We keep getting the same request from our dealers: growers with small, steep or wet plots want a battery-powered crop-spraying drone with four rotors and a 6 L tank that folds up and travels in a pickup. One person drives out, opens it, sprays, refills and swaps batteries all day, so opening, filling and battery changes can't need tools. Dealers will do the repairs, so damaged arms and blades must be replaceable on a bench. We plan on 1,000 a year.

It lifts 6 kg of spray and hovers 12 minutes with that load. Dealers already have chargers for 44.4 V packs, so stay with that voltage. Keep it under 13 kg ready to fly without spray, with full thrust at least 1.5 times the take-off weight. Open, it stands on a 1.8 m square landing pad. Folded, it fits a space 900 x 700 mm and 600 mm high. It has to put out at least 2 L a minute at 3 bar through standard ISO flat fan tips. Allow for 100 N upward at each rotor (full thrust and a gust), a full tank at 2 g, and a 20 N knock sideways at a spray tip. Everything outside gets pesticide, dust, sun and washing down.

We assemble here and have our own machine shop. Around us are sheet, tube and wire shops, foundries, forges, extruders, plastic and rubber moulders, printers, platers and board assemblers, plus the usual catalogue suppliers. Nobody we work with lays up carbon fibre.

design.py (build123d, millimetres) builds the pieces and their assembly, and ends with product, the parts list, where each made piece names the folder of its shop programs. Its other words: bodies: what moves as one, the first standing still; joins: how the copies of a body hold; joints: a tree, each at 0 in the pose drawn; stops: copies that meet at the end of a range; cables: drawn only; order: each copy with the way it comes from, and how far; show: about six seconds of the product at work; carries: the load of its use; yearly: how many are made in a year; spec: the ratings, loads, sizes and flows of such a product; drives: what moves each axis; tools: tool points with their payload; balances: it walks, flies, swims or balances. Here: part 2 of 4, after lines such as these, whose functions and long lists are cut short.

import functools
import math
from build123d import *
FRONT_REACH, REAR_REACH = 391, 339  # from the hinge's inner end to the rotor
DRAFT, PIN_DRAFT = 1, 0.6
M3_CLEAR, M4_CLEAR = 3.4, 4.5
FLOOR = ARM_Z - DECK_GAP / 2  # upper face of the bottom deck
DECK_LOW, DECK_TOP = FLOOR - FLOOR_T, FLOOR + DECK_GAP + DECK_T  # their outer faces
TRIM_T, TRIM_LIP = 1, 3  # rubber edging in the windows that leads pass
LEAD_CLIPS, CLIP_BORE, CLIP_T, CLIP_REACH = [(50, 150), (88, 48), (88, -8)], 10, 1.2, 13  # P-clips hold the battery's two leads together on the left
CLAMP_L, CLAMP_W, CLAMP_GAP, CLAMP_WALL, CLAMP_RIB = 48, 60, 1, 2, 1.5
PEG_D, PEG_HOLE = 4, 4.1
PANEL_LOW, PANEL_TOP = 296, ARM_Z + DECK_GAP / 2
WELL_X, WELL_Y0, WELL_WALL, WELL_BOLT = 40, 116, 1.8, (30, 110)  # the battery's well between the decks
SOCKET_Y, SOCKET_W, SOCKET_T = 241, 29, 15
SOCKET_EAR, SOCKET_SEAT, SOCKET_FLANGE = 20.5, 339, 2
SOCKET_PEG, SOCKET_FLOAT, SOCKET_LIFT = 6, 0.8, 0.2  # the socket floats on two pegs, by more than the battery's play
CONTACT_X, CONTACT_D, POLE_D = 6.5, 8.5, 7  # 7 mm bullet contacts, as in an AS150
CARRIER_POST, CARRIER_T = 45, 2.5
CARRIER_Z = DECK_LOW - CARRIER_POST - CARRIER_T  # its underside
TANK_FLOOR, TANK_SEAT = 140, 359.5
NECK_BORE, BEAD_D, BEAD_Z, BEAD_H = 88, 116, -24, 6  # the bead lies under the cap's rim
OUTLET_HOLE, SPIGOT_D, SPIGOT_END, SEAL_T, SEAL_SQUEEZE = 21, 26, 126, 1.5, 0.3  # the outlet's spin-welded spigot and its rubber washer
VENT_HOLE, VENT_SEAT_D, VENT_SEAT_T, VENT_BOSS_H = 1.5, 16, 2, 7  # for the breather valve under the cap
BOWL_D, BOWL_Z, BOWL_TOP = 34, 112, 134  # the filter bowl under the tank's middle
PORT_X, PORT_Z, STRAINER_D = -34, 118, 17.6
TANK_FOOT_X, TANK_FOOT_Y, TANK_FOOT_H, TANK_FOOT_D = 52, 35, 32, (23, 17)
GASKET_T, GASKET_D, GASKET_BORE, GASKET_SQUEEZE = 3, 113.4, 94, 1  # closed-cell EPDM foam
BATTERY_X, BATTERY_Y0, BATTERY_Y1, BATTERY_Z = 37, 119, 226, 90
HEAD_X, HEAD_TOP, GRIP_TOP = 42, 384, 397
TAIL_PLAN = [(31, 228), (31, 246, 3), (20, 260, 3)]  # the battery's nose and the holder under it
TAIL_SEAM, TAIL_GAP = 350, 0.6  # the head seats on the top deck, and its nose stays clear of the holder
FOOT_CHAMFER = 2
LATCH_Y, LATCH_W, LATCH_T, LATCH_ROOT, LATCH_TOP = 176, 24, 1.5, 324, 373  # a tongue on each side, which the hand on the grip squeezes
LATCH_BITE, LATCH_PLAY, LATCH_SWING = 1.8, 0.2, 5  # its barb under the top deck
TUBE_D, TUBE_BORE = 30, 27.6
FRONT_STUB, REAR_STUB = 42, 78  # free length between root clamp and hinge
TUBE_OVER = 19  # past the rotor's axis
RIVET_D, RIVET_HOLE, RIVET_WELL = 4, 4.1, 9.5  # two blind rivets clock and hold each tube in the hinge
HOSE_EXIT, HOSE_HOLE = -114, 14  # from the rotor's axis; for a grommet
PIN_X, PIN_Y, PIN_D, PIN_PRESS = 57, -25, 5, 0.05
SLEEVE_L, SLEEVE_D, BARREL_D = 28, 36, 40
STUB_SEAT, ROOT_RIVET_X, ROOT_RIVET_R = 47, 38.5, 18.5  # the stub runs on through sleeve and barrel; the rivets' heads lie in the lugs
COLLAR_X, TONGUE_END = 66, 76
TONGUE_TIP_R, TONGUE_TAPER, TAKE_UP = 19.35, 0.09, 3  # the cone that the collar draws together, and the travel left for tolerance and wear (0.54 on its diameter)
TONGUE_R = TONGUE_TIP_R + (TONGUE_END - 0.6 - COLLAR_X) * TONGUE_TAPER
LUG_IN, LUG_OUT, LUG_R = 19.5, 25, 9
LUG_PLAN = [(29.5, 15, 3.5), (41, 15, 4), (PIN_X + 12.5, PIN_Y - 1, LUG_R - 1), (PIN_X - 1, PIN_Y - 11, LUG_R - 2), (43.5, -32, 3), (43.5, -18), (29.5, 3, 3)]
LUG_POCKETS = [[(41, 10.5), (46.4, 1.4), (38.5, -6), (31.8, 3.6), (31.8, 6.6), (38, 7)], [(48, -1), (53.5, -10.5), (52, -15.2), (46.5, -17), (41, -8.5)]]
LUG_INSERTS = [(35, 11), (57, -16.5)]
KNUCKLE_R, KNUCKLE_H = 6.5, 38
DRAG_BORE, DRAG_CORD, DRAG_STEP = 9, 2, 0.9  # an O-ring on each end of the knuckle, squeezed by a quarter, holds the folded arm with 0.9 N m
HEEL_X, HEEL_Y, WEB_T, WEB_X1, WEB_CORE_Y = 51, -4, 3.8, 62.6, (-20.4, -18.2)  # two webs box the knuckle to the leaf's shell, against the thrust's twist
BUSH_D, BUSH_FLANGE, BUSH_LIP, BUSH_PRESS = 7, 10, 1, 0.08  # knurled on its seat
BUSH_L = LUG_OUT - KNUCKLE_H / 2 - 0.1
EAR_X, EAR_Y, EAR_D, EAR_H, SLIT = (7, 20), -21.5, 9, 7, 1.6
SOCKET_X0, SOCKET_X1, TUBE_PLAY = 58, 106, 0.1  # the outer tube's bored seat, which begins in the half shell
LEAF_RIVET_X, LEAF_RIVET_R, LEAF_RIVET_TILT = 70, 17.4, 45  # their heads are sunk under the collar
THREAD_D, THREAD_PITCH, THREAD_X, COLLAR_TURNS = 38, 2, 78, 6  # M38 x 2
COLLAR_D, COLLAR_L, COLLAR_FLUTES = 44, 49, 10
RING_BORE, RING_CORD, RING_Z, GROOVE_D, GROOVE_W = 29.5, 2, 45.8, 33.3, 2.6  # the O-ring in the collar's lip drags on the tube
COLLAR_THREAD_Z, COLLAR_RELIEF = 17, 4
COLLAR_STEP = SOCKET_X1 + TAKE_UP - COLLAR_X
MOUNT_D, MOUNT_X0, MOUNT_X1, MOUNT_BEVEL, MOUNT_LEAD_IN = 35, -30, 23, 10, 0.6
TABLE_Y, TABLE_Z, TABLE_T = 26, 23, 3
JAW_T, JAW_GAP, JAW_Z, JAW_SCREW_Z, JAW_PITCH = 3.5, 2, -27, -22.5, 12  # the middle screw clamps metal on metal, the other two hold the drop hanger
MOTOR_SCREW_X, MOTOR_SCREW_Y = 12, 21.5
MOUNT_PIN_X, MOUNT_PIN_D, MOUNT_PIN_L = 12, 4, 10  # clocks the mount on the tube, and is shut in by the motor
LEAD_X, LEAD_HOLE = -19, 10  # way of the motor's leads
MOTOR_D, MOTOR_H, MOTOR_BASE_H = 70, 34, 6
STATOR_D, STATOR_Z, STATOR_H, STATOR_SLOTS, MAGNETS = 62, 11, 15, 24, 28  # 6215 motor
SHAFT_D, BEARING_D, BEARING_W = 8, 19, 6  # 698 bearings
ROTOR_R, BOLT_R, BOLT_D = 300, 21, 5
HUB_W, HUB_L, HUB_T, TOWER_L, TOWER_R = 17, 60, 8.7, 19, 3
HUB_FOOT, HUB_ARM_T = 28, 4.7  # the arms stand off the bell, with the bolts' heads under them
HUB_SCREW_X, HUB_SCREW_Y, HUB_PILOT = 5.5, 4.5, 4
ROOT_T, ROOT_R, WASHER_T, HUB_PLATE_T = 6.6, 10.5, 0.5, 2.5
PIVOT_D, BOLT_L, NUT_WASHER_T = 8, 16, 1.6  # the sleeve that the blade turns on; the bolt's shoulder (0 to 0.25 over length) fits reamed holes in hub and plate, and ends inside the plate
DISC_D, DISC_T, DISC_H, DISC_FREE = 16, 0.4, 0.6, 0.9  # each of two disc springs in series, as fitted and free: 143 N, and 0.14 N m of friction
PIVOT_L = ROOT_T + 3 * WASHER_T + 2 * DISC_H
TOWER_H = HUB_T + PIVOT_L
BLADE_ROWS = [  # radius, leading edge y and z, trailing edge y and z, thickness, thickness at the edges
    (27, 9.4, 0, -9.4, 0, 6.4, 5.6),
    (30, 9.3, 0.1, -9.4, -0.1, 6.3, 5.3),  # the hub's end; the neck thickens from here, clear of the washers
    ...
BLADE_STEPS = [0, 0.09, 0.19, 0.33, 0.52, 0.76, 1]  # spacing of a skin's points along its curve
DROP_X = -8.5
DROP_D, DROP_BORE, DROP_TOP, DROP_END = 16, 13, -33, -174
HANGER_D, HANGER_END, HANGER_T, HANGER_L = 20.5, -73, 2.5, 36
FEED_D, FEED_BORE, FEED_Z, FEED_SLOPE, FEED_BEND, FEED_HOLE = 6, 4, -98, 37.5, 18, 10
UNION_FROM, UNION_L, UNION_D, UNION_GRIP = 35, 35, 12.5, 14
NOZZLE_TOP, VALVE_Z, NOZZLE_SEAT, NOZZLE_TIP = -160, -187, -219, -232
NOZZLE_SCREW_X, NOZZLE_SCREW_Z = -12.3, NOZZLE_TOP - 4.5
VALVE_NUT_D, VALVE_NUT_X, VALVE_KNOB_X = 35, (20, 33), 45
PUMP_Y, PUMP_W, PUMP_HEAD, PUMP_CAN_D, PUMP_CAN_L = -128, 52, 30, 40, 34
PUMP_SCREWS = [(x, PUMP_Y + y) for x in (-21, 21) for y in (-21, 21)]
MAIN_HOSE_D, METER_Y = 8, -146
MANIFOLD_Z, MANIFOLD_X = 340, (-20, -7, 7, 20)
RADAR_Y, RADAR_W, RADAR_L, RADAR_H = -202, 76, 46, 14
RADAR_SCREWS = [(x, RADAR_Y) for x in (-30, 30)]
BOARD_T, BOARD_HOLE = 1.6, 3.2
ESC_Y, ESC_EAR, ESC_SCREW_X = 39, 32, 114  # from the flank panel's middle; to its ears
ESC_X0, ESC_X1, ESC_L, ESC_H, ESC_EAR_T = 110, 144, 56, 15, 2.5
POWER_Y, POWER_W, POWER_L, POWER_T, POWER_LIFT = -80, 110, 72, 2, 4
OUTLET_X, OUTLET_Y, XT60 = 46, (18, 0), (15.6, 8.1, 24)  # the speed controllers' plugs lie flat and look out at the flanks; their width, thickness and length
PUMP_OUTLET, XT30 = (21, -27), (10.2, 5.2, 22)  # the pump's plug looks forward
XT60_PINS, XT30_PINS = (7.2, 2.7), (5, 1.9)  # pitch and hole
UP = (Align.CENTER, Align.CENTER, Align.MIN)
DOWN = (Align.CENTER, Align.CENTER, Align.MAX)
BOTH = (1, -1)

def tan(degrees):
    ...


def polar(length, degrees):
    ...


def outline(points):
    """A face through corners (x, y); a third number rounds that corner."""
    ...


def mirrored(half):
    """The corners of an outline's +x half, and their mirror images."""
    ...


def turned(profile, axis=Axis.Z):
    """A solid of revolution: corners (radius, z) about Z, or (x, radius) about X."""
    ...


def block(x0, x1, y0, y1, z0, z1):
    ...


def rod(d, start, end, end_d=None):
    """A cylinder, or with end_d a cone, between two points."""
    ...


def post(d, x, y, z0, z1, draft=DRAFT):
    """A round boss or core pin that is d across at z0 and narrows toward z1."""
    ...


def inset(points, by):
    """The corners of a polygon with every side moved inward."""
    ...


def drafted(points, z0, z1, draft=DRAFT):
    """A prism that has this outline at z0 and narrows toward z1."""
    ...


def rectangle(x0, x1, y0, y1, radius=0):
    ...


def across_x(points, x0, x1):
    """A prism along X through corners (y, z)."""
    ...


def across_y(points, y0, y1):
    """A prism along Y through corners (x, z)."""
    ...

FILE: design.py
def make_tank_foot():
    wide, narrow = (d / 2 for d in TANK_FOOT_D)
    with BuildPart() as foot:
        add(turned([(wide - 2, 0), (wide, 0), (narrow, 1.5 - TANK_FOOT_H, 2), (4.5, 1.5 - TANK_FOOT_H), (4, -TANK_FOOT_H, 0.5), (0, -TANK_FOOT_H), (0, 3.3 - TANK_FOOT_H), (narrow - 1.8, 3.3 - TANK_FOOT_H, 1)]))
    return foot.part


def make_battery_case():
    y0, y1, face = LATCH_Y - LATCH_W / 2, LATCH_Y + LATCH_W / 2, BATTERY_X + LATCH_T
    root = [(BATTERY_X - 1.5, LATCH_ROOT - 10), (BATTERY_X, LATCH_ROOT - 10), (face, LATCH_ROOT - 4), (face, LATCH_ROOT), (BATTERY_X - 1.5, LATCH_ROOT)]
    with BuildPart() as case:
        add(drafted(rectangle(-BATTERY_X, BATTERY_X, BATTERY_Y0, BATTERY_Y1, 3), BATTERY_Z, DECK_TOP, 0))
        chamfer(case.edges().group_by(Axis.Z)[0], FOOT_CHAMFER)
        for side in BOTH:  # flutes down the sides, and the sunk back and bottom
            add([block(side * BATTERY_X, side * (BATTERY_X - 0.8), y, y + 9, BATTERY_Z + 3, DECK_TOP) for y in range(BATTERY_Y0 + 9, BATTERY_Y1 - 12, 20)], mode=Mode.SUBTRACT)
        add(block(8 - BATTERY_X, BATTERY_X - 8, BATTERY_Y1 - 0.8, BATTERY_Y1, BATTERY_Z + 3, DECK_TOP), mode=Mode.SUBTRACT)
        add(block(5 - BATTERY_X, BATTERY_X - 5, BATTERY_Y0 + 5, BATTERY_Y1 - 5, BATTERY_Z, BATTERY_Z + 0.8), mode=Mode.SUBTRACT)
        add(block(3 - BATTERY_X, BATTERY_X - 3, BATTERY_Y0 + 3, BATTERY_Y1 - 3, BATTERY_Z + 3, DECK_TOP), mode=Mode.SUBTRACT)
        for side in BOTH:  # the latches' roots, and the room that they bend into
            add(block(side * (BATTERY_X - 6), side * (BATTERY_X - 2), y0 - 2, y1 + 2, DECK_TOP - 13, DECK_TOP))
            add(across_y([(side * px, z) for px, z in ((BATTERY_X, LATCH_ROOT), (BATTERY_X - 0.3, LATCH_ROOT), (BATTERY_X - 3.3, DECK_TOP), (BATTERY_X, DECK_TOP))], y0 - 0.6, y1 + 0.6), mode=Mode.SUBTRACT)
            add(across_y([(side * px, z) for px, z in root], y0, y1))
    return case.part


def make_battery_latch():
    """A tongue of the case, of even wall, with a ramp, a barb and a pad for the finger; y = 0 is its middle."""
    back, face, barb, catch, pad = BATTERY_X, BATTERY_X + LATCH_T, WELL_X + LATCH_BITE, PANEL_TOP - LATCH_PLAY, LATCH_TOP - 8
    outside = [(face, LATCH_ROOT), (face, catch - 11), (barb, catch - 1), (barb, catch), (face, catch), (face, pad - 3), (face + LATCH_T, pad), (face + LATCH_T, LATCH_TOP)]
    inside = [(back, LATCH_ROOT), (back, catch - 10.8), (barb - LATCH_T - 0.2, catch - LATCH_T), (back, catch - LATCH_T), (back, pad - 2.6), (face, pad + 0.4), (face, LATCH_TOP)]
    with BuildPart() as latch:
        add(across_y(outside + inside[::-1], -LATCH_W / 2, LATCH_W / 2))
    return latch.part


def make_battery_cells():
    """Twelve pouch cells, side by side"""
    pitch = (BATTERY_Y1 - BATTERY_Y0 - 6) / 12
    with BuildPart() as cells:
        add(block(3 - BATTERY_X, BATTERY_X - 3, BATTERY_Y0 + 3, BATTERY_Y1 - 3, BATTERY_Z + 3, DECK_TOP - 14))
        with Locations(*[(0, BATTERY_Y0 + 3 + k * pitch, BATTERY_Z + 6) for k in range(1, 12)]):
            Box(2 * BATTERY_X, 0.6, DECK_TOP - BATTERY_Z, align=UP, mode=Mode.SUBTRACT)
        with Locations(*[(side * 16, BATTERY_Y0 + 3 + (k + 0.5) * pitch, DECK_TOP - 14) for k in range(12) for side in BOTH]):
            Box(20, 1, 14, align=UP)
    return cells.part


def make_battery_head():
    """The lid with the management board, grip, button, charge marks and the nose that carries the plug."""
    nose = TAIL_PLAN[-1][1]
    with BuildPart() as head:
        add(drafted(mirrored([(HEAD_X, BATTERY_Y0, 4), (HEAD_X, 222, 4), (TAIL_PLAN[0][0], 238)]), DECK_TOP, HEAD_TOP - 4, 6))
        add(drafted(mirrored(TAIL_PLAN), TAIL_SEAM + TAIL_GAP, HEAD_TOP, 1))
        grip = across_x([(BATTERY_Y0, DECK_TOP + 10), (BATTERY_Y0, GRIP_TOP - 6, 5), (150, GRIP_TOP, 90), (210, GRIP_TOP - 2, 90), (nose - 2, HEAD_TOP + 3, 3), (nose - 2, DECK_TOP + 10)], -HEAD_X, HEAD_X)
        add(grip & across_y(mirrored([(31, DECK_TOP + 10), (30, HEAD_TOP), (20, GRIP_TOP + 1)]), BATTERY_Y0, nose) & drafted(mirrored([(31, BATTERY_Y0), *TAIL_PLAN[1:]]), TAIL_SEAM, GRIP_TOP + 2, 1.2))
        for side in BOTH:
            add(across_x([(140, 372, 4), (140, 388, 4), (212, 386, 4), (212, 372, 4)], side * 18, side * (HEAD_X + 1)), mode=Mode.SUBTRACT)
            add(block(side * (BATTERY_X - 5), side * (HEAD_X + 1), LATCH_Y - LATCH_W / 2 - 0.6, LATCH_Y + LATCH_W / 2 + 0.6, DECK_TOP, LATCH_TOP), mode=Mode.SUBTRACT)
        add(post(9, 0, 138, GRIP_TOP + 1, GRIP_TOP - 3.5, 0), mode=Mode.SUBTRACT)
        with Locations(*[(0, y, GRIP_TOP - 3) for y in range(160, 203, 14)]):
            Box(9, 3, 6, align=UP, mode=Mode.SUBTRACT)
        with Locations((0, SOCKET_Y, TAIL_SEAM - 10)):
            Box(SOCKET_W - 3.4, SOCKET_T - 3.4, 10 + TAIL_GAP, align=UP)
        chamfer(head.edges().group_by(Axis.Z)[0], 1)  # leads the plug in
        add([post(CONTACT_D + 0.4, side * CONTACT_X, SOCKET_Y, TAIL_SEAM - 10, TAIL_SEAM - 1, 0) for side in BOTH], mode=Mode.SUBTRACT)
        add([post(POLE_D, side * CONTACT_X, SOCKET_Y, TAIL_SEAM - 1, TAIL_SEAM + 6, 0) for side in BOTH], mode=Mode.SUBTRACT)
    return head.part


def both_ways(points, z, draft=DRAFT):
    """A prism that is widest at z = 0 and narrows toward +z and -z."""
    return drafted(points, 0, z, draft).fuse(drafted(points, 0, -z, draft))


def make_tube(length):
    with BuildPart() as tube:
        with BuildSketch(Plane.YZ):
            Circle(TUBE_D / 2)
            Circle(TUBE_BORE / 2, mode=Mode.SUBTRACT)
        extrude(amount=length)
    return tube.part


def make_stub(free):
    """x = 0 is its inner end; the root clamp's pegs clock it, and it clocks the hinge by its rivets."""
    with BuildPart() as stub:
        add(make_tube(CLAMP_L + free + STUB_SEAT))
        add([post(d, x, 0, -TUBE_D, TUBE_D, 0) for d, x in ((PEG_HOLE, CLAMP_L / 2), (RIVET_HOLE, CLAMP_L + free + ROOT_RIVET_X))], mode=Mode.SUBTRACT)
    return stub.part


ROOT_RIVETS = [Pos(ROOT_RIVET_X, 0) * Rot(turn, 0, 0) * Pos(0, 0, ROOT_RIVET_R) for turn in (0, 180)]  # z = 0 is under the head
LEAF_RIVETS = [Pos(LEAF_RIVET_X, 0) * Rot(90 - way * LEAF_RIVET_TILT, 0, 0) * Pos(0, 0, LEAF_RIVET_R) for way in BOTH]


def make_front_stub():
    return make_stub(FRONT_STUB)


def make_rear_stub():
    return make_stub(REAR_STUB)


def make_arm_tube(reach):
    """x = 0 is its end in the hinge leaf; the motor's leads leave upward, the hose downward. Left and right arms use opposite pairs of its four rivet holes."""
    rotor = reach - SOCKET_X0
    with BuildPart() as tube:
        add(make_tube(rotor + TUBE_OVER))
        add([Pos(-SOCKET_X0, 0) * rivet * post(RIVET_HOLE, 0, 0, 0, -2 * LEAF_RIVET_R, 0) for rivet in LEAF_RIVETS], mode=Mode.SUBTRACT)
        add([post(d, rotor + x, 0, 0, TUBE_D, 0) for d, x in ((LEAD_HOLE, LEAD_X), (MOUNT_PIN_D, MOUNT_PIN_X))], mode=Mode.SUBTRACT)
        add(post(HOSE_HOLE, rotor + HOSE_EXIT, 0, 0, -TUBE_D, 0), mode=Mode.SUBTRACT)
    return tube.part


def make_front_arm_tube():
    return make_arm_tube(FRONT_REACH)


def make_rear_arm_tube():
    return make_arm_tube(REAR_REACH)


def hinge_root_room():
    """What the leaf and the cables take of the root, from the stub's end outward."""
    back = PIN_X - KNUCKLE_R - 0.8
    bore = turned([(STUB_SEAT + 2, 0), (STUB_SEAT + 2, TUBE_D / 2 + 0.15), (TONGUE_END + 30, TUBE_D / 2 + 0.7), (TONGUE_END + 30, 0)], Axis.X)
    swing = across_y([(back, -LUG_IN), (back + 57, -LUG_IN - 0.7), (back + 57, LUG_IN + 0.7), (back, LUG_IN)], -60, 1)
    shell = block(COLLAR_X - 5, back + 57, -3, 1, -23, 23)  # beyond the lugs, the leaf's cone is wider than their gap
    return bore.fuse(swing.fuse(shell) & drafted([(back, -60), (back + 57, -60), (back + 57, 0.6), (back, 0)], -30, 30, 0))


def hinge_slit():
    return across_y([(-1, -SLIT / 2 - 0.3), (SLEEVE_L - 2, -SLIT / 2, 0.75), (SLEEVE_L - 2, SLIT / 2, 0.75), (-1, SLIT / 2 + 0.3)], -30, -10)


@functools.cache
def hinge_root_moulding():
    """The stub's seat has stock to bore."""
    seat = TUBE_D / 2
    with BuildPart() as root:
        add(turned([(0, 0), (0, SLEEVE_D / 2), (SLEEVE_L - 2, SLEEVE_D / 2), (SLEEVE_L + 1, BARREL_D / 2), (TONGUE_END - 0.6 - (BARREL_D / 2 - TONGUE_TIP_R) / TONGUE_TAPER, BARREL_D / 2), (TONGUE_END - 0.6, TONGUE_TIP_R), (TONGUE_END, TONGUE_TIP_R - 0.6), (TONGUE_END, 0)], Axis.X))
        add(block(PIN_X - KNUCKLE_R, TONGUE_END + 1, -30, 0, -30, 30), mode=Mode.SUBTRACT)
        add(both_ways(LUG_PLAN, LUG_OUT))
        for way in BOTH:
            for x in EAR_X:  # clamp ears
                add(drafted([(x - EAR_D / 2, -14), (x - EAR_D / 2, EAR_Y - EAR_D / 2, 4.2), (x + EAR_D / 2, EAR_Y - EAR_D / 2, 4.2), (x + EAR_D / 2, -14)], 0, way * EAR_H))
            for pocket in LUG_POCKETS:
                add(drafted(pocket, way * (LUG_OUT + 1), way * 12) - rod(BARREL_D - 0.6, (0, 0, 0), (70, 0, 0)) - block(PIN_X - KNUCKLE_R - 3, 80, -60, 2, -LUG_IN - 2.2, LUG_IN + 2.2), mode=Mode.SUBTRACT)
            add(post(BUSH_FLANGE + 0.2, PIN_X, PIN_Y, way * (LUG_OUT - BUSH_LIP), way * (LUG_OUT + 1), 0), mode=Mode.SUBTRACT)
            add([post(4, x, y, way * (LUG_OUT - 4), way * (LUG_OUT + 1), 0) for x, y in LUG_INSERTS], mode=Mode.SUBTRACT)
            add(post(3.4, *LUG_INSERTS[0], way * LUG_OUT, way * 12) - rod(BARREL_D - 2, (0, 0, 0), (70, 0, 0)), mode=Mode.SUBTRACT)
            add(post(RIVET_WELL, ROOT_RIVET_X, 0, way * ROOT_RIVET_R, way * (LUG_OUT + 1), -DRAFT), mode=Mode.SUBTRACT)
            add(drafted(rectangle(45.3, 48, -29.5, -18), way * (LUG_OUT + 1), way * 1.5, 0.6), mode=Mode.SUBTRACT)
        add(hinge_root_room(), mode=Mode.SUBTRACT)
        add(turned([(-1, 0), (-1, seat + 0.5), (0, seat + 0.5), (0.6, seat - 0.1), (STUB_SEAT, seat - 0.53), (STUB_SEAT, TUBE_BORE / 2), (STUB_SEAT + 3, TUBE_BORE / 2), (STUB_SEAT + 3, 0)], Axis.X), mode=Mode.SUBTRACT)
        add(hinge_slit(), mode=Mode.SUBTRACT)
        add([post(M3_CLEAR, x, EAR_Y, -10, 10, 0) for x in EAR_X], mode=Mode.SUBTRACT)
        add([post(BUSH_D - 0.4, PIN_X, PIN_Y, way * LUG_OUT, 0, PIN_DRAFT) for way in BOTH], mode=Mode.SUBTRACT)
    return root.part


def make_hinge_root():
    with BuildPart() as root:
        add(hinge_root_moulding())
        add([post(BUSH_D, PIN_X, PIN_Y, -LUG_OUT, LUG_OUT, 0), post(RIVET_HOLE, ROOT_RIVET_X, 0, -LUG_OUT, LUG_OUT, 0), rod(TUBE_D, (0, 0, 0), (STUB_SEAT, 0, 0))], mode=Mode.SUBTRACT)
    return root.part


def hinge_leaf_room():
    """What the root's tongue and the cables take of the leaf."""
    stop = TONGUE_END + 0.3
    bore = turned([(SOCKET_X0, 0), (SOCKET_X0, TUBE_BORE / 2), (stop - 40, TUBE_BORE / 2 + 0.4), (stop - 40, 0)], Axis.X)
    return bore.fuse(drafted([(stop, 0.3), (stop, 30), (stop - 40, 30), (stop - 40, -0.12)], -30, 30, 0))


def hinge_leaf_core():
    """The tube's seat as moulded, with stock to bore."""
    return turned([(SOCKET_X0, 0), (SOCKET_X0, TUBE_D / 2 - 0.6), (SOCKET_X1 - 0.8, TUBE_D / 2 - 0.15), (SOCKET_X1, TUBE_D / 2 + 0.65), (SOCKET_X1, 0)], Axis.X)


@functools.cache
def hinge_leaf_moulding():
    half = KNUCKLE_H / 2
    with BuildPart() as leaf:
        add(turned([(HEEL_X, 0), (HEEL_X, 16), (HEEL_X + 0.3, half), (COLLAR_X - 1, half), (COLLAR_X, TONGUE_R), (TONGUE_END - 0.6, TONGUE_TIP_R), (TONGUE_END + 1, THREAD_D / 2), (SOCKET_X1 - 1, THREAD_D / 2), (SOCKET_X1, THREAD_D / 2 - 1), (SOCKET_X1, 0)], Axis.X))
        add(drafted([(HEEL_X - 1, HEEL_Y), (PIN_X + 1, 0.6), (HEEL_X - 1, 0.6)], -30, 30, 0), mode=Mode.SUBTRACT)  # the heel swings clear of the tongue
        add([both_ways(rectangle(x, x + WEB_T, PIN_Y, HEEL_Y), half - 0.2, 1.2) for x in (HEEL_X + 0.4, WEB_X1 - WEB_T)])
        add([post(2 * KNUCKLE_R, PIN_X, PIN_Y, 0, way * half) for way in BOTH])
        add([post(2 * KNUCKLE_R + 0.8, PIN_X, PIN_Y, way * (half - DRAG_STEP), way * (half + 1), 0) - post(DRAG_BORE, PIN_X, PIN_Y, -half, half, 0) for way in BOTH], mode=Mode.SUBTRACT)
        add([drafted(rectangle(HEEL_X + WEB_T - 0.2, WEB_X1 - WEB_T + 0.6, *WEB_CORE_Y), way * (half + 1), way * 1.5, 0.6) for way in BOTH], mode=Mode.SUBTRACT)
        add([hinge_leaf_room(), hinge_leaf_core()], mode=Mode.SUBTRACT)
        add([post(PIN_D - 0.35, PIN_X, PIN_Y, way * half, 0, PIN_DRAFT) for way in BOTH], mode=Mode.SUBTRACT)
    return leaf.part


def make_hinge_leaf():
    with BuildPart() as leaf:
        add(hinge_leaf_moulding())
        add([post(PIN_D - PIN_PRESS, PIN_X, PIN_Y, -KNUCKLE_H / 2, KNUCKLE_H / 2, 0), rod(TUBE_D + TUBE_PLAY, (SOCKET_X0, 0, 0), (SOCKET_X1, 0, 0))], mode=Mode.SUBTRACT)
        with Locations(*LEAF_RIVETS):
            add([post(RIVET_WELL, 0, 0, 0, 5, 0), post(RIVET_HOLE, 0, 0, 0, -5, 0)], mode=Mode.SUBTRACT)
    return leaf.part


def collar_cone(z):
    """Radius of the collar's cone, z from its mouth."""
    return TONGUE_R - z * TONGUE_TAPER


CONE_L = TONGUE_END - 0.6 - COLLAR_X + TAKE_UP


def lock_collar_moulding():
    """z = 0 is its mouth; cone and thread have stock to bore."""
    r, core = COLLAR_D / 2, (THREAD_D - THREAD_PITCH) / 2
    with BuildPart() as collar:
        add(turned([(TONGUE_R + 0.5, 0), (r + 0.4, 0), (r - 0.2, COLLAR_L - 9, 10), (r - 3.6, COLLAR_L, 1.5), (TUBE_D / 2 + 0.4, COLLAR_L), (TUBE_D / 2 + 0.3, COLLAR_STEP), (core - 0.3, COLLAR_STEP), (core, COLLAR_THREAD_Z + 1.5),
                    (THREAD_D / 2 - 0.3, COLLAR_THREAD_Z), (collar_cone(CONE_L) - 0.3, CONE_L), (collar_cone(0.8) - 0.3, 0.8)]))
        with PolarLocations(0, COLLAR_FLUTES):
            add(drafted(rectangle(r - 0.7, r + 3, -2.2, 2.2, 1), 4, COLLAR_L, -DRAFT), mode=Mode.SUBTRACT)
    return collar.part


def make_lock_collar():
    with BuildPart() as collar:
        add(lock_collar_moulding())
        add(turned([(0, 0), (TONGUE_R, 0), (collar_cone(CONE_L), CONE_L), (collar_cone(CONE_L), COLLAR_THREAD_Z), (0, COLLAR_THREAD_Z)]), mode=Mode.SUBTRACT)
        add([post(THREAD_D, 0, 0, COLLAR_THREAD_Z, COLLAR_STEP, 0), post(THREAD_D + 0.3, 0, 0, COLLAR_STEP - COLLAR_RELIEF, COLLAR_STEP, 0)], mode=Mode.SUBTRACT)
        add(post(GROOVE_D, 0, 0, RING_Z - GROOVE_W / 2, RING_Z + GROOVE_W / 2, 0), mode=Mode.SUBTRACT)
    return collar.part


def make_hinge_bush():
    """z = 0 is the flange's outer face."""
    length, seat = BUSH_L, (BUSH_D + BUSH_PRESS) / 2
    with BuildPart() as bush:
        add(turned([(PIN_D / 2 + 0.025, 0), (BUSH_FLANGE / 2, 0), (BUSH_FLANGE / 2, -BUSH_LIP), (seat, -BUSH_LIP), (seat, 0.3 - length), (seat - 0.3, -length), (PIN_D / 2 + 0.025, -length)]))
    return bush.part

def mount_section():
    """The extruded section, in y and z, before it is slit."""
    jaw = JAW_GAP / 2 + JAW_T
    with BuildSketch(mode=Mode.PRIVATE) as section:
        Circle(MOUNT_D / 2)
        add(outline(mirrored([(9, 12), (9, TABLE_Z - TABLE_T, 1.5), (TABLE_Y, TABLE_Z - TABLE_T, 1), (TABLE_Y, TABLE_Z, 1)])))
        add(outline(rectangle(-jaw, jaw, JAW_Z, -12, 1)))
        Circle((TUBE_D + TUBE_PLAY) / 2, mode=Mode.SUBTRACT)
    return section.face()


def motor_screws():
    return [(a * MOTOR_SCREW_X, b * MOTOR_SCREW_Y) for a in BOTH for b in BOTH]


def jaw_screws():
    return [DROP_X + k * JAW_PITCH for k in (-1, 0, 1)]


def make_motor_mount():
    with BuildPart() as mount:
        extrude(Plane.YZ.offset(MOUNT_X0) * mount_section(), MOUNT_X1 - MOUNT_X0 + 10, dir=(1, 0, 0))
        split(bisect_by=Plane((MOUNT_X1, 0, 0), z_dir=(1, 0, -tan(MOUNT_BEVEL))), keep=Keep.BOTTOM)
        add(rod(TUBE_D + TUBE_PLAY + 2 * MOUNT_LEAD_IN, (MOUNT_X0, 0, 0), (MOUNT_X0 + 2 * MOUNT_LEAD_IN, 0, 0), TUBE_D + TUBE_PLAY - 2 * MOUNT_LEAD_IN), mode=Mode.SUBTRACT)
        add(block(MOUNT_X0, MOUNT_X1 + 10, -JAW_GAP / 2, JAW_GAP / 2, JAW_Z, 0), mode=Mode.SUBTRACT)
        add([post(M3_CLEAR, x, y, TABLE_Z + 1, TABLE_Z - TABLE_T - 1, 0) for x, y in motor_screws()], mode=Mode.SUBTRACT)
        add([post(d, x, 0, TABLE_Z + 1, 0, 0) for d, x in ((LEAD_HOLE, LEAD_X), (MOUNT_PIN_D, MOUNT_PIN_X))], mode=Mode.SUBTRACT)
        add([rod(M3_CLEAR, (x, -10, JAW_SCREW_Z), (x, 10, JAW_SCREW_Z)) for x in jaw_screws()], mode=Mode.SUBTRACT)
    return mount.part


def make_motor_stator():
    """Base, bearing tube and laminated core; z = 0 is the mounting face."""
    r, seat = MOTOR_D / 2, BEARING_D / 2
    with BuildPart() as stator:
        add(turned([(seat, 0), (r - 5, 0), (r - 0.5, 3), (r - 0.5, MOTOR_BASE_H), (seat + 3, MOTOR_BASE_H), (seat + 3, STATOR_Z), (19, STATOR_Z), (19, STATOR_Z + STATOR_H), (seat + 3, STATOR_Z + STATOR_H), (seat + 3, 28),
                    (seat, 28), (seat, 28 - BEARING_W), (seat - 1.5, 28 - BEARING_W), (seat - 1.5, 3 + BEARING_W), (seat, 3 + BEARING_W)]))
        with BuildSketch(Plane.XY.offset(STATOR_Z)):
            with PolarLocations(0, STATOR_SLOTS):
                add(outline([(18, -1.2), (29.5, -1.2), (29.5, -3), (STATOR_D / 2 - 0.2, -3), (STATOR_D / 2 - 0.2, 3), (29.5, 3), (29.5, 1.2), (18, 1.2)]))
        extrude(amount=STATOR_H)
        with PolarLocations(r, 6):  # cooling slots
            add(block(-2.5, 2, -6, 6, 3.5, 5), mode=Mode.SUBTRACT)
        add([post(3, x, y, 0, MOTOR_BASE_H, 0) for x, y in motor_screws()], mode=Mode.SUBTRACT)
        add(post(LEAD_HOLE, LEAD_X, 0, 0, MOTOR_BASE_H, 0), mode=Mode.SUBTRACT)
    return stator.part


def make_motor_winding():
    with BuildPart() as winding:
        with PolarLocations(0, STATOR_SLOTS):
            add(drafted([(20, -2.4), (29.4, -3.5), (29.4, 3.5), (20, 2.4)], STATOR_Z - 2, STATOR_Z + STATOR_H + 2, 0) - block(18, 30, -1.2, 1.2, STATOR_Z, STATOR_Z + STATOR_H))
        add(turned([(19, STATOR_Z - 3), (22, STATOR_Z - 3), (22, STATOR_Z - 1), (19, STATOR_Z - 1)]))
    return winding.part


def make_motor_bearing():
    with BuildPart() as bearing:
        add(turned([(SHAFT_D / 2 + 0.02, 0), (5.5, 0), (5.5, 0.4), (8, 0.4), (8, 0), (BEARING_D / 2, 0), (BEARING_D / 2, BEARING_W), (8, BEARING_W), (8, BEARING_W - 0.4), (5.5, BEARING_W - 0.4), (5.5, BEARING_W), (SHAFT_D / 2 + 0.02, BEARING_W)]))
    return bearing.part


def hub_screws():
    return [(a * HUB_SCREW_X, b * HUB_SCREW_Y) for a in BOTH for b in BOTH]


def make_motor_bell():
    """Can, magnets, shaft and retaining washer."""
    r, low = MOTOR_D / 2, MOTOR_BASE_H + 1
    with BuildPart() as bell:
        add(turned([(0, 1.5), (5.4, 1.5), (5.4, 2.95), (SHAFT_D / 2, 2.95), (SHAFT_D / 2, 28.05), (5.4, 28.05), (5.4, 28.6), (12, 28.6), (14, 31.5), (r - 1.8, 29.5), (r - 1.8, low), (r, low), (r, 27), (r - 0.4, 27.4), (r, 27.8), (r, 30.5), (r - 1.5, 32),
                    (15, MOTOR_H), (HUB_PILOT / 2 - 0.02, MOTOR_H), (HUB_PILOT / 2 - 0.02, MOTOR_H + 4), (0, MOTOR_H + 4)]))
        with PolarLocations(0, MAGNETS):
            add(block(STATOR_D / 2 + 0.4, r - 1.5, -2.9, 2.9, STATOR_Z, STATOR_Z + STATOR_H))
        add([post(3, x, y, MOTOR_H, 28.6, 0) for x, y in hub_screws()], mode=Mode.SUBTRACT)
    return bell.part


def make_hub():
    """z = 0 lies on the motor's bell."""
    with BuildPart() as hub:
        with BuildSketch():
            SlotOverall(HUB_L, HUB_W)
        extrude(amount=HUB_T)
        with BuildSketch():
            RectangleRounded(TOWER_L, HUB_W, TOWER_R)
        extrude(amount=TOWER_H)
        add([block(side * HUB_FOOT / 2, side * HUB_L, -HUB_W, HUB_W, 0, HUB_T - HUB_ARM_T) for side in BOTH], mode=Mode.SUBTRACT)
        add([post(M3_CLEAR, x, y, 0, TOWER_H, 0) for x, y in hub_screws()], mode=Mode.SUBTRACT)
        add([post(BOLT_D, side * BOLT_R, 0, 0, HUB_T, 0) for side in BOTH], mode=Mode.SUBTRACT)
        add(post(HUB_PILOT, 0, 0, 0, TOWER_H, 0), mode=Mode.SUBTRACT)
    return hub.part


def hub_plate_blank():
    with BuildPart() as plate:
        with BuildSketch():
            SlotOverall(HUB_L, HUB_W)
            with Locations(*hub_screws()):
                Circle(M3_CLEAR / 2, mode=Mode.SUBTRACT)
            with Locations((12.5, 0), (-12.5, 0)):
                SlotOverall(9, 3.2, rotation=90, mode=Mode.SUBTRACT)
            Circle(HUB_PILOT / 2, mode=Mode.SUBTRACT)
        extrude(amount=HUB_PLATE_T)
    return plate.part


def make_hub_plate():
    with BuildPart() as plate:
        add(hub_plate_blank())
        add([post(BOLT_D, side * BOLT_R, 0, 0, HUB_PLATE_T, 0) for side in BOTH], mode=Mode.SUBTRACT)
    return plate.part


def make_blade_sleeve():
    """The nut clamps it between hub and plate."""
    with BuildPart() as sleeve:
        Cylinder(PIVOT_D / 2, PIVOT_L, align=UP)
        chamfer(sleeve.edges().group_by(Axis.Z)[-1], 0.2)
        Cylinder(BOLT_D / 2, PIVOT_L, align=UP, mode=Mode.SUBTRACT)
    return sleeve.part


def blade_skins(row, hand):
    """Points of the upper and the lower skin at one row, from the leading to the trailing edge; x = 0 at the bolt."""
    r, y0, z0, y1, z1, thick, edge = row
    camber = 0.045 * (y0 - y1) * min((r - BLADE_ROWS[0][0]) / 40, 1)
    shape = [(0, 0), (0.05, 0.52), (0.15, 0.86), (0.3, 1), (0.5, 0.88), (0.75, 0.52), (1, 0)]  # share of the chord, share of the thickness
    return [[Vector(r - BOLT_R, hand * (y0 + (y1 - y0) * s), z0 + (z1 - z0) * s + camber * 4 * s * (1 - s) + way * (edge + (thick - edge) * t) / 2) for s, t in shape] for way in BOTH]


def blade_section(row, hand):
    upper, lower = blade_skins(row, hand)
    return Wire([Edge.make_spline(upper, parameters=BLADE_STEPS), Edge.make_line(upper[-1], lower[-1]), Edge.make_spline(lower, parameters=BLADE_STEPS), Edge.make_line(lower[0], upper[0])])


@functools.cache
def make_blade(hand):
    with BuildPart() as blade:
        add(Solid.make_loft([blade_section(row, hand) for row in BLADE_ROWS]))
        half = [(-ROOT_R, ROOT_R, ROOT_R - 0.5), (1.5, ROOT_R, 10), (ROOT_R - 2, ROOT_R - 1.1, 0.8)]
        add(both_ways(half + [(x, -y, r) for x, y, r in reversed(half)], ROOT_T / 2, 2))
        add(post(PIVOT_D + 0.2, 0, 0, -ROOT_T, ROOT_T, 0), mode=Mode.SUBTRACT)
    return blade.part


def make_anticlockwise_blade():
    return make_blade(1)


def make_clockwise_blade():
    return make_blade(-1)


def make_drop_hanger():
    """A sleeve with a fork that straddles the mount's jaws."""
    jaw, floor = JAW_GAP / 2 + JAW_T, JAW_Z - 0.3 - HANGER_T
    with BuildPart() as hanger:
        add(drafted(rectangle(-HANGER_L / 2, HANGER_L / 2, -11.5, 11.5, 5), floor, floor + HANGER_T))
        for side in BOTH:
            add(across_x([(side * jaw, floor + 1), (side * (jaw + HANGER_T), floor + 1), (side * (jaw + HANGER_T), -18.5), (side * (jaw + 0.1), -18.5)], -HANGER_L / 2 + 1, HANGER_L / 2 - 1) & across_y(mirrored([(HANGER_L / 2 - 1, floor), (HANGER_L / 2 - 1.4, -18.5, 2)]), -20, 20))
        add(across_y(mirrored([(4.6, floor + HANGER_T), (4.8, -18)]), -12, 12), mode=Mode.SUBTRACT)  # room for the middle screw
        add(post(HANGER_D + 0.5, 0, 0, floor, HANGER_END, 0.6))
        add(turned([(0, DROP_TOP), (DROP_D / 2 + 0.05, DROP_TOP), (DROP_D / 2 + 0.42, HANGER_END), (0, HANGER_END)]), mode=Mode.SUBTRACT)
        add(post(DROP_BORE, 0, 0, DROP_TOP, floor), mode=Mode.SUBTRACT)
        add([rod(M3_CLEAR, (x - DROP_X, -10, JAW_SCREW_Z), (x - DROP_X, 10, JAW_SCREW_Z)) for x in jaw_screws()[::2]], mode=Mode.SUBTRACT)
    return hanger.part


FEED_HOLE_Z = FEED_Z + 5.3


def make_drop_tube():
    with BuildPart() as tube:
        add(turned([(DROP_BORE / 2, DROP_TOP), (DROP_D / 2, DROP_TOP), (DROP_D / 2, DROP_END), (DROP_BORE / 2, DROP_END)]))
        add(rod(FEED_HOLE, (0, 0, FEED_HOLE_Z), (-DROP_D, 0, FEED_HOLE_Z)), mode=Mode.SUBTRACT)
    return tube.part


def on_feed(distance):
    """A point on the slanted line of the feed tube, measured from the drop tube's axis."""
    run, rise = polar(distance, FEED_SLOPE)
    return Vector(-run, 0, FEED_Z + rise)


def make_feed_tube():
    with BuildPart() as tube:
        with BuildLine() as way:
            FilletPolyline((0, 0, DROP_END - 7), (0, 0, FEED_Z), on_feed(UNION_FROM + UNION_GRIP), radius=FEED_BEND)
        with BuildSketch(Plane.XY.offset(DROP_END - 7)):
            Circle(FEED_D / 2)
            Circle(FEED_BORE / 2, mode=Mode.SUBTRACT)
        sweep(path=way.line)
    return tube.part


def push_in_port(d):
    """Corners (radius, z) of a push-in port for a hose of d, from its mouth at z = 0 to its waist."""
    r = d / 2 + (UNION_D - FEED_D) / 2
    return [(d / 2, 0), (r - 0.3, 0), (r - 0.3, 1.2), (r - 2, 1.2), (r - 2, 2.6), (r, 2.6), (r, 11), (r - 1.6, UNION_GRIP)]


def make_union():
    port = push_in_port(FEED_D)
    half = [(FEED_BORE / 2, UNION_GRIP), (FEED_D / 2, UNION_GRIP), *port]
    with BuildPart() as union:
        add(turned([*half, *[(r, UNION_L - z) for r, z in reversed(half)]]))
    return union.part


def make_nozzle_body():
    """The liquid comes down the feed tube, out to the valve's chamber, back through its seat and down to the tip."""
    chamber = -VALVE_NUT_X[0] - 5
    with BuildPart() as body:
        add(turned([(0, NOZZLE_TOP), (9.8, NOZZLE_TOP), (9.8, DROP_END), (12, DROP_END), (12, DROP_END - 2.5), (8.5, DROP_END - 2.5), (8.5, -203), (9.5, -205), (9.5, NOZZLE_SEAT), (0, NOZZLE_SEAT)]))
        add(drafted(rectangle(-15.5, -8, -4, 4, 0.5), NOZZLE_TOP - 1, NOZZLE_TOP - 8, 0))
        add(Pos(0, 0, VALVE_Z) * turned([(0, 0), (0, 8.2), (2 - VALVE_NUT_X[0], 8.2), (-VALVE_NUT_X[0], 11), (chamber - 3, 11), (chamber - 3, 0)], Axis.X))
        add([post(DROP_D, 0, 0, NOZZLE_TOP, DROP_END, 0), block(-16, 0, -0.5, 0.5, NOZZLE_TOP, DROP_END + 1)], mode=Mode.SUBTRACT)
        add([rod(d, (NOZZLE_SCREW_X, 0, NOZZLE_SCREW_Z), (NOZZLE_SCREW_X, y, NOZZLE_SCREW_Z)) for d, y in ((M3_CLEAR, 4), (3, -4))], mode=Mode.SUBTRACT)
        add(post(FEED_D, 0, 0, DROP_END, DROP_END - 7, 0), mode=Mode.SUBTRACT)
        add([post(FEED_BORE, 0, 0, DROP_END, VALVE_Z + 2.6, 0), rod(3.6, (0, 0, VALVE_Z + 4.4), (chamber, 0, VALVE_Z + 4.4)), rod(17, (chamber + 2.5, 0, VALVE_Z), (chamber - 1, 0, VALVE_Z)),
             rod(3.6, (0, 0, VALVE_Z - 2), (chamber, 0, VALVE_Z - 2)), post(FEED_BORE, 0, 0, VALVE_Z - 0.2, NOZZLE_SEAT, 0)], mode=Mode.SUBTRACT)
    return body.part


def make_valve_nut():
    """The knob that holds the drip-stop's diaphragm and spring."""
    near, far = (-x for x in VALVE_NUT_X)
    with BuildPart() as nut:
        add(turned([(near, 11), (near, 14), (far, 14, 1.5), (far, 8), (-VALVE_KNOB_X, 7.2, 1.5), (-VALVE_KNOB_X, 0), (near - 8, 0), (near - 8, 11)], Axis.X))
        with Locations(*[Rot(60 * k, 0, 0) for k in range(6)]):
            add(across_x(rectangle(-3, 3, 12, VALVE_NUT_D / 2, 1.5), far + 0.5, near))
    return nut.part


def make_nozzle_cap():
    """Quarter-turn cap with two wings; z = 0 is the nozzle body's end."""
    with BuildPart() as cap:
        add(turned([(9.5, 12), (13, 12, 2), (13.5, -2, 2), (10, -3), (9.5, -10, 1.5), (5, -10), (5, -3), (7.5, -3), (7.5, 0), (9.5, 0)]))
        for side in BOTH:
            add(across_x([(side * 9.6, 9), (side * 16.5, 9, 3), (side * 17, -9, 1.5), (side * 9.6, -9)], -1.5, 1.5))
    return cap.part


def make_nozzle_tip():
    end = NOZZLE_TIP - NOZZLE_SEAT
    with BuildPart() as tip:
        add(turned([(2, 0), (7.5, 0), (7.5, -3), (5, -3), (5, end, 2.5), (0.6, end), (0.6, end + 3), (2, end + 5)]))
        add(across_y([(0, end + 2.2), (0.9, end - 0.1), (-0.9, end - 0.1)], -6, 6), mode=Mode.SUBTRACT)
    return tip.part


def make_screw(d, length, head="cap"):
    """ISO 4762 (cap), ISO 7380 (button) or a pan-head tapping screw; z = 0 is under the head."""
    wide, high = {"cap": (1.5 * d + 1, d), "button": (1.9 * d, 0.55 * d), "pan": (5.5, 2.4)}[head]
    crown = [(wide / 2, 0.9 * high), (wide / 2 - 0.1 * high, high)] if head == "cap" else [(wide / 2, 0.2 * high), (0.4 * wide, 0.7 * high), (0.25 * wide, high)]
    point = [(0.3, -length), (d / 2, 2.3 - length)] if head == "pan" else [(0.38 * d, -length), (d / 2, 0.12 * d - length)]
    with BuildPart() as screw:
        add(turned([(0, -length), *point, (d / 2, 0), (wide / 2, 0), *crown, (0, high)]))
        with BuildSketch(Plane.XY.offset(high)):
            RegularPolygon((0.4 if head == "cap" else 0.32) * d, 6, major_radius=False)
        extrude(amount=-0.55 * high, mode=Mode.SUBTRACT)
    return screw.part


def make_locknut(d):
    """ISO 10511"""
    flats = 1.5 * d + 1
    with BuildPart() as nut:
        with BuildSketch():
            RegularPolygon(flats / 2, 6, major_radius=False)
        extrude(amount=0.8 * d)
        add(rod(flats - 0.3, (0, 0, 0.8 * d), (0, 0, d + 1), flats - 1.2))
        add(post(d, 0, 0, 0, d + 1, 0), mode=Mode.SUBTRACT)
    return nut.part


def make_standoff(length):
    """M3, tapped through"""
    with BuildPart() as standoff:
        with BuildSketch():
            RegularPolygon(2.75, 6, major_radius=False)
            Circle(1.5, mode=Mode.SUBTRACT)
        extrude(amount=length)
    return standoff.part


def make_ring(bore, outside, high):
    with BuildPart() as ring:
        Cylinder(outside / 2, high, align=UP)
        if bore:
            Cylinder(bore / 2, high, align=UP, mode=Mode.SUBTRACT)
    return ring.part


def make_insert():
    """Brass insert M3 x 4; z = 0 is its top."""
    with BuildPart() as insert:
        Cylinder(2, 4, align=DOWN)
        Cylinder(1.5, 4, align=DOWN, mode=Mode.SUBTRACT)
    return insert.part


def make_o_ring(bore, cord):
    with BuildPart() as ring:
        Torus((bore + cord) / 2, cord / 2)
    return ring.part


def make_rivet(head_r):
    """A blind rivet with the stump of its mandrel, as set in an arm tube; z = 0 is under the head, head_r from the tube's axis."""
    r, back = RIVET_D / 2, TUBE_BORE / 2 - head_r
    with BuildPart() as rivet:
        add(turned([(0, 1.7), (1.3, 1.7), (4.2, 0.9, 0.6), (4.2, 0), (r, 0), (r, back - 0.15), (2.9, back - 0.6, 0.4), (2.9, back - 2, 1), (1.85, back - 3.6), (1.85, back - 5, 1), (0, back - 5)]))
        add(post(2.45, 0, 0, 1.7, 0.5, 0), mode=Mode.SUBTRACT)
    return rivet.part


def make_mount_pin():
    """ISO 8752, as fitted; z = 0 is its top."""
    with BuildPart() as pin:
        Cylinder(MOUNT_PIN_D / 2, MOUNT_PIN_L, align=DOWN)
        chamfer(pin.edges().filter_by(GeomType.CIRCLE), 0.3)
        add([post(MOUNT_PIN_D - 1.6, 0, 0, 0, -MOUNT_PIN_L, 0), block(0, MOUNT_PIN_D, -0.15, 0.15, 0, -MOUNT_PIN_L)], mode=Mode.SUBTRACT)
    return pin.part


def make_blade_bolt():
    """Shoulder screw, M4; z = 0 is the shoulder's end."""
    r = BOLT_D / 2 - 0.01
    with BuildPart() as bolt:
        add(turned([(0, -8), (1.6, -8), (2, -7.6), (2, -2), (1.5, -2), (1.5, 0), (r, 0), (r, BOLT_L), (4.5, BOLT_L), (4.5, BOLT_L + 3.6), (4.1, BOLT_L + 4), (0, BOLT_L + 4)]))
        with BuildSketch(Plane.XY.offset(BOLT_L + 4)):
            RegularPolygon(1.25, 6, major_radius=False)
        extrude(amount=-2, mode=Mode.SUBTRACT)
    return bolt.part


def make_disc_spring():
    """DIN 2093 C, as fitted, on its outer rim; free, it stands DISC_FREE high."""
    bore, r = PIVOT_D / 2 + 0.1, DISC_D / 2
    with BuildPart() as disc:
        add(turned([(r, 0), (r, DISC_T), (bore, DISC_H), (bore, DISC_H - DISC_T)]))
    return disc.part


def make_hinge_pin():
    """ISO 8742: three grooves in the middle third raise ridges that bite in the leaf; z = 0 is its middle."""
    with BuildPart() as pin:
        Cylinder(PIN_D / 2, 2 * LUG_OUT)
        with PolarLocations(PIN_D / 2, 3):
            Box(0.7, 0.7, 2 * LUG_OUT / 3, rotation=(0, 0, 45), mode=Mode.SUBTRACT)
    return pin.part


def make_stub_bush():
    """Guards the leads at the stub's inner end, x = 0."""
    seat = TUBE_BORE / 2 + 0.2
    with BuildPart() as bush:
        add(turned([(-2, 12, 1.5), (-2, TUBE_D / 2), (0, TUBE_D / 2), (0, seat), (7, seat), (8, seat - 0.6), (8, 12)], Axis.X))
    return bush.part


def make_hose_grommet():
    """14 x 10, flanges 18 x 2, bent to the arm tube, whose axis is x."""
    def wall(outside, bore):
        return rod(outside, (-10, 0, 0), (10, 0, 0)) - rod(bore, (-10, 0, 0), (10, 0, 0))

    with BuildPart() as grommet:
        add(post(HOSE_HOLE + 4, 0, 0, 0, -TUBE_D, 0) & wall(TUBE_D + 4, TUBE_BORE - 4))
        add(wall(TUBE_D, TUBE_BORE) - post(HOSE_HOLE, 0, 0, 0, -TUBE_D, 0), mode=Mode.SUBTRACT)
        add(post(HOSE_HOLE - 4, 0, 0, 0, -TUBE_D, 0), mode=Mode.SUBTRACT)
    return grommet.part


def make_edging(window, thick):
    """Rubber U section round a deck's window; z = 0 is the deck's underside."""
    with BuildPart() as edging:
        add([drafted(inset(window, -TRIM_LIP), z, z + TRIM_T, 0) for z in (-TRIM_T, thick)] + [drafted(window, 0, thick, 0)])
        add(drafted(inset(window, TRIM_T), -TRIM_T, thick + TRIM_T, 0), mode=Mode.SUBTRACT)
    return edging.part


def make_lead_clip():
    """The lead runs along y, and z = 0 lies on the deck."""
    r, end = CLIP_BORE / 2 + CLIP_T, CLIP_REACH + 5
    with BuildPart() as clip:
        add([rod(2 * r, (0, -5, r), (0, 5, r)), drafted([(0, -5), (end, -5, 4), (end, 5, 4), (0, 5)], 0, 2 * CLIP_T + 0.2, 0)])
        add([rod(CLIP_BORE, (0, -5, r), (0, 5, r)), block(0, end, -5, 5, CLIP_T, CLIP_T + 0.2), post(4.4, CLIP_REACH, 0, 0, r, 0)], mode=Mode.SUBTRACT)
    return clip.part


def make_breather_seat():
    """A disc with the valve's hole and six relief holes; z = 0 is its upper face."""
    with BuildPart() as seat:
        with BuildSketch():
            Circle(VENT_SEAT_D / 2 + 0.04)
            Circle(2, mode=Mode.SUBTRACT)
            with PolarLocations(4.1, 6):
                Circle(0.8, mode=Mode.SUBTRACT)
        extrude(amount=-VENT_SEAT_T)
    return seat.part


def make_breather_valve():
    """The umbrella lies on the relief holes and lifts to let vapour out; the duckbill under it lets air in. z = 0 lies on its seat."""
    t = VENT_SEAT_T
    with BuildPart() as valve:
        add(turned([(0, 1.5), (2.4, 1.5), (6, 0.4), (6, 0), (5.4, 0), (2, 0.7), (2, -t), (2.6, -t), (2.6, -t - 1), (2, -t - 2), (2, -t - 6), (0, -t - 6)]))
        add(across_y(mirrored([(7, 2), (7, -t - 2), (2.1, -t - 2.5), (0.4, -t - 6)]), -7, 7), mode=Mode.INTERSECT)
        add(post(2, 0, 0, 1.5, -t - 3.5, 0), mode=Mode.SUBTRACT)
    return valve.part


def make_cap_gasket():
    return make_ring(GASKET_BORE, GASKET_D, GASKET_T)


def make_neck_strainer():
    r = NECK_BORE / 2 - 0.3
    with BuildPart() as strainer:
        add(turned([(r + 3, 0), (r + 3, 1), (r - 1, 1), (r - 7, -39), (0, -39), (0, -40), (r - 6, -40), (r, 0)]))
        with PolarLocations(0, 12):
            add([block(r - 8, r + 1, -6, 6, -35, -8), block(10, r - 11, -2, 2, -41, -38)], mode=Mode.SUBTRACT)
    return strainer.part


SEAL_Z = SPIGOT_END - SEAL_T + SEAL_SQUEEZE


def make_outlet_spigot():
    """Its flange is spun onto the tank's floor, and melts through the mould's seam."""
    r = SPIGOT_D / 2
    with BuildPart() as spigot:
        add(turned([(OUTLET_HOLE / 2, TANK_FLOOR), (r + 5, TANK_FLOOR), (r + 5, TANK_FLOOR - 2), (r, TANK_FLOOR - 3), (r, SPIGOT_END), (OUTLET_HOLE / 2, SPIGOT_END)]))
    return spigot.part


def make_outlet_bowl():
    """A quarter turn takes it off the spigot, with strainer, seal and elbow; its port looks toward -x."""
    r, seat = BOWL_D / 2, STRAINER_D / 2
    with BuildPart() as bowl:
        add(turned([(0, BOWL_Z), (r, BOWL_Z, 3), (r, BOWL_TOP, 1), (SPIGOT_D / 2, BOWL_TOP), (SPIGOT_D / 2, SEAL_Z), (seat, SEAL_Z), (seat, SEAL_Z - 3), (seat - 1, SEAL_Z - 3), (seat - 1, BOWL_Z + 2.5), (0, BOWL_Z + 2.5)]))
        add(rod(11, (3 - r, 0, PORT_Z), (-r - 6, 0, PORT_Z)))
        add([rod(6, (0, 0, PORT_Z), (-r, 0, PORT_Z)), rod(8, (-r, 0, PORT_Z), (-r - 6, 0, PORT_Z))], mode=Mode.SUBTRACT)
    return bowl.part


def make_outlet_elbow():
    """A stem toward +x and a push-in port toward -y; the origin is where they meet."""
    stem = -PORT_X - BOWL_D / 2
    with BuildPart() as elbow:
        add([rod(8, (0, 0, 0), (stem, 0, 0)), rod(12, (-6.5, 0, 0), (stem - 6, 0, 0))])
        add(Pos(0, -22, 0) * Rot(-90, 0, 0) * turned([(0, 0), *push_in_port(MAIN_HOSE_D)[1:], (5.5, 22), (0, 22)]))
        add([rod(6, (-3, 0, 0), (stem, 0, 0)), rod(5.8, (0, 0, 0), (0, -22, 0)), rod(MAIN_HOSE_D, (0, -8, 0), (0, -22, 0))], mode=Mode.SUBTRACT)
    return elbow.part


def make_outlet_strainer():
    r = STRAINER_D / 2
    with BuildPart() as strainer:
        add(turned([(r - 1.5, -3), (r, -3), (r, 40, 2), (0, 40), (0, 38.5), (r - 1.5, 38.5)]))
        with PolarLocations(0, 6):
            add(block(5, 10, -2.5, 2.5, 0.5, 36), mode=Mode.SUBTRACT)
    return strainer.part


def make_pump_body():
    """z = 0 lies under the nose carrier; the inlet looks to the tank and the outlet up."""
    half, outlet, low = PUMP_W / 2, METER_Y - PUMP_Y, -PUMP_HEAD - PUMP_CAN_L
    with BuildPart() as pump:
        add(drafted(rectangle(-half, half, -half, half, 5), 0, -PUMP_HEAD, 0))
        add(turned([(0, -PUMP_HEAD), (PUMP_CAN_D / 2, -PUMP_HEAD), (PUMP_CAN_D / 2, low, 2), (0, low)]))
        add([rod(14, (0, half, -10), (0, half + 14, -10)), post(12, 0, outlet, 0, CARRIER_T + 8, 0)])
        add([rod(MAIN_HOSE_D, (0, half, -10), (0, half + 14, -10)), rod(5.6, (0, outlet, -10), (0, half, -10)), post(6.4, 0, outlet, -14, CARRIER_T + 8, 0), post(28, 0, 0, -6, -15, 0)], mode=Mode.SUBTRACT)
        add(turned([(0, -17), (12, -17), (12, -26), (2.55, -26), (2.55, -PUMP_HEAD - 4), (11.5, -PUMP_HEAD - 4), (11.5, low + 6), (2.55, low + 6), (2.55, low + 2), (0, low + 2)]), mode=Mode.SUBTRACT)
        add(rod(3, (0, 0, -22), (0, half, -22)), mode=Mode.SUBTRACT)  # breather
        add([post(3, x, y - PUMP_Y, 0, -8, 0) for x, y in PUMP_SCREWS], mode=Mode.SUBTRACT)
    return pump.part


def make_pump_rotor():
    """Magnet rotor, shaft and the eccentric that works the diaphragm."""
    low = -PUMP_HEAD - PUMP_CAN_L
    with BuildPart() as rotor:
        add([post(5, 0, 0, -19, low + 2.1, 0), post(22, 0, 0, -PUMP_HEAD - 4.1, low + 6.1, 0), post(19, 1.5, 0, -19, -25, 0)])
    return rotor.part


METER_Z = CARRIER_Z + CARRIER_T


def make_flow_meter():
    """z = 0 stands on the nose carrier, over the pump's outlet."""
    top = MANIFOLD_Z - 18 - METER_Z
    with BuildPart() as meter:
        add(turned([(6, 0), (9, 0), (9, 10), (15, 12), (15, 32), (8, 34), (8, top), (4, top), (4, top - 12), (3, top - 12), (3, 29), (11, 27), (11, 17), (3, 15), (3, 8), (6, 8)]))
        add(block(13, 21, -7, 7, 15, 29))
    return meter.part


def make_manifold():
    """A stem for the meter and four 6 mm push-in ports toward +y; z = 0 is their height."""
    with BuildPart() as manifold:
        add([rod(13, (MANIFOLD_X[0] - 6.5, 0, 0), (MANIFOLD_X[-1] + 6.5, 0, 0)), post(8, 0, 0, 0, -30, 0), post(11, 0, 0, 0, -18, 0)])
        add([rod(UNION_D, (x, 0, 0), (x, 14, 0)) for x in MANIFOLD_X])
        add([rod(6, (MANIFOLD_X[0] - 3, 0, 0), (MANIFOLD_X[-1] + 3, 0, 0)), post(5.8, 0, 0, 0, -30, 0)], mode=Mode.SUBTRACT)
        add([rod(d, (x, start, 0), (x, 14, 0)) for x in MANIFOLD_X for d, start in ((FEED_BORE, 0), (FEED_D, 4))], mode=Mode.SUBTRACT)
    return manifold.part


def make_radar():
    with BuildPart() as radar:
        add(drafted(rectangle(-RADAR_W / 2, RADAR_W / 2, -RADAR_L / 2, RADAR_L / 2, 4), 0, -RADAR_H, 3))
        chamfer(radar.edges().group_by(Axis.Z)[0], 1)
        add([post(3, x, 0, 0, -8, 0) for x, _ in RADAR_SCREWS], mode=Mode.SUBTRACT)
    return radar.part


def make_speed_controller():
    """z = 0 lies on the flank panel's shelf."""
    with BuildPart() as controller:
        add(drafted(rectangle(ESC_X0, ESC_X1, -ESC_L / 2, ESC_L / 2, 2), 0, ESC_H, 0))
        add(drafted(rectangle(ESC_X0, ESC_SCREW_X + 4, -ESC_EAR - 3.5, ESC_EAR + 3.5, 2), 0, ESC_EAR_T, 0))
        with Locations(*[(x, 0, ESC_H) for x in range(ESC_X0 + 5, ESC_X1 - 3, 4)]):
            Box(2, ESC_L, 3, align=DOWN, mode=Mode.SUBTRACT)
        add([post(M3_CLEAR, ESC_SCREW_X, way * ESC_EAR, 0, 3, 0) for way in BOTH], mode=Mode.SUBTRACT)
    return controller.part


def make_battery_socket():
    with BuildPart() as socket:
        add(block(-SOCKET_W / 2, SOCKET_W / 2, -SOCKET_T / 2, SOCKET_T / 2, SOCKET_SEAT - 6, TAIL_SEAM))
        with BuildSketch(Plane.XY.offset(SOCKET_SEAT)):
            SlotCenterToCenter(2 * SOCKET_EAR, SOCKET_PEG + 6)
        extrude(amount=-SOCKET_FLANGE)
        add(block(1.55 - SOCKET_W / 2, SOCKET_W / 2 - 1.55, 1.55 - SOCKET_T / 2, SOCKET_T / 2 - 1.55, TAIL_SEAM - 10.5, TAIL_SEAM), mode=Mode.SUBTRACT)
        add([post(SOCKET_PEG + 2 * SOCKET_FLOAT, side * SOCKET_EAR, 0, SOCKET_SEAT - SOCKET_FLANGE, SOCKET_SEAT, 0) for side in BOTH], mode=Mode.SUBTRACT)
        add([post(CONTACT_D, side * CONTACT_X, 0, SOCKET_SEAT - 6, TAIL_SEAM, 0) for side in BOTH], mode=Mode.SUBTRACT)
    return socket.part


def make_socket_contact():
    """A sleeve for the battery's pole, and a cup for the lead."""
    with BuildPart() as contact:
        add(post(CONTACT_D, 0, 0, SOCKET_SEAT - 8, TAIL_SEAM - 1.5, 0))
        add([post(POLE_D, 0, 0, TAIL_SEAM - 10, TAIL_SEAM, 0), post(3.6, 0, 0, SOCKET_SEAT - 8, SOCKET_SEAT - 3, 0)], mode=Mode.SUBTRACT)
    return contact.part


def make_power_plug(wide, thick, high):
    """An XT socket with its plug in it; one end is chamfered, which keys it."""
    keyed = [(-wide / 2, -thick / 2), (wide / 2 - thick / 4, -thick / 2), (wide / 2, -thick / 4), (wide / 2, thick / 4), (wide / 2 - thick / 4, thick / 2), (-wide / 2, thick / 2)]
    with BuildPart() as plug:
        add([drafted(keyed, 0, 0.6 * high, 0), drafted(inset(keyed, 0.4), 0, high, 0), drafted(keyed, 0.6 * high + 0.6, high, 0)])
    return plug.part


def make_board(wide, long, thick, holes=()):
    with BuildPart() as board:
        with BuildSketch():
            RectangleRounded(wide, long, 2)
            if holes:
                with Locations(*holes):
                    Circle(BOARD_HOLE / 2, mode=Mode.SUBTRACT)
        extrude(amount=thick)
    return board.part


POWER_Z = FLOOR + POWER_LIFT
OUTLETS = [Pos(side * OUTLET_X, y) * Rot(0, 0, -90 * side) for y in OUTLET_Y for side in BOTH]  # on the distribution board; each looks along its own y
PUMP_SOCKET = Pos(*PUMP_OUTLET) * Rot(0, 0, 180)
PLUGS = [(outlet, XT60, XT60_PINS) for outlet in OUTLETS] + [(PUMP_SOCKET, XT30, XT30_PINS)]
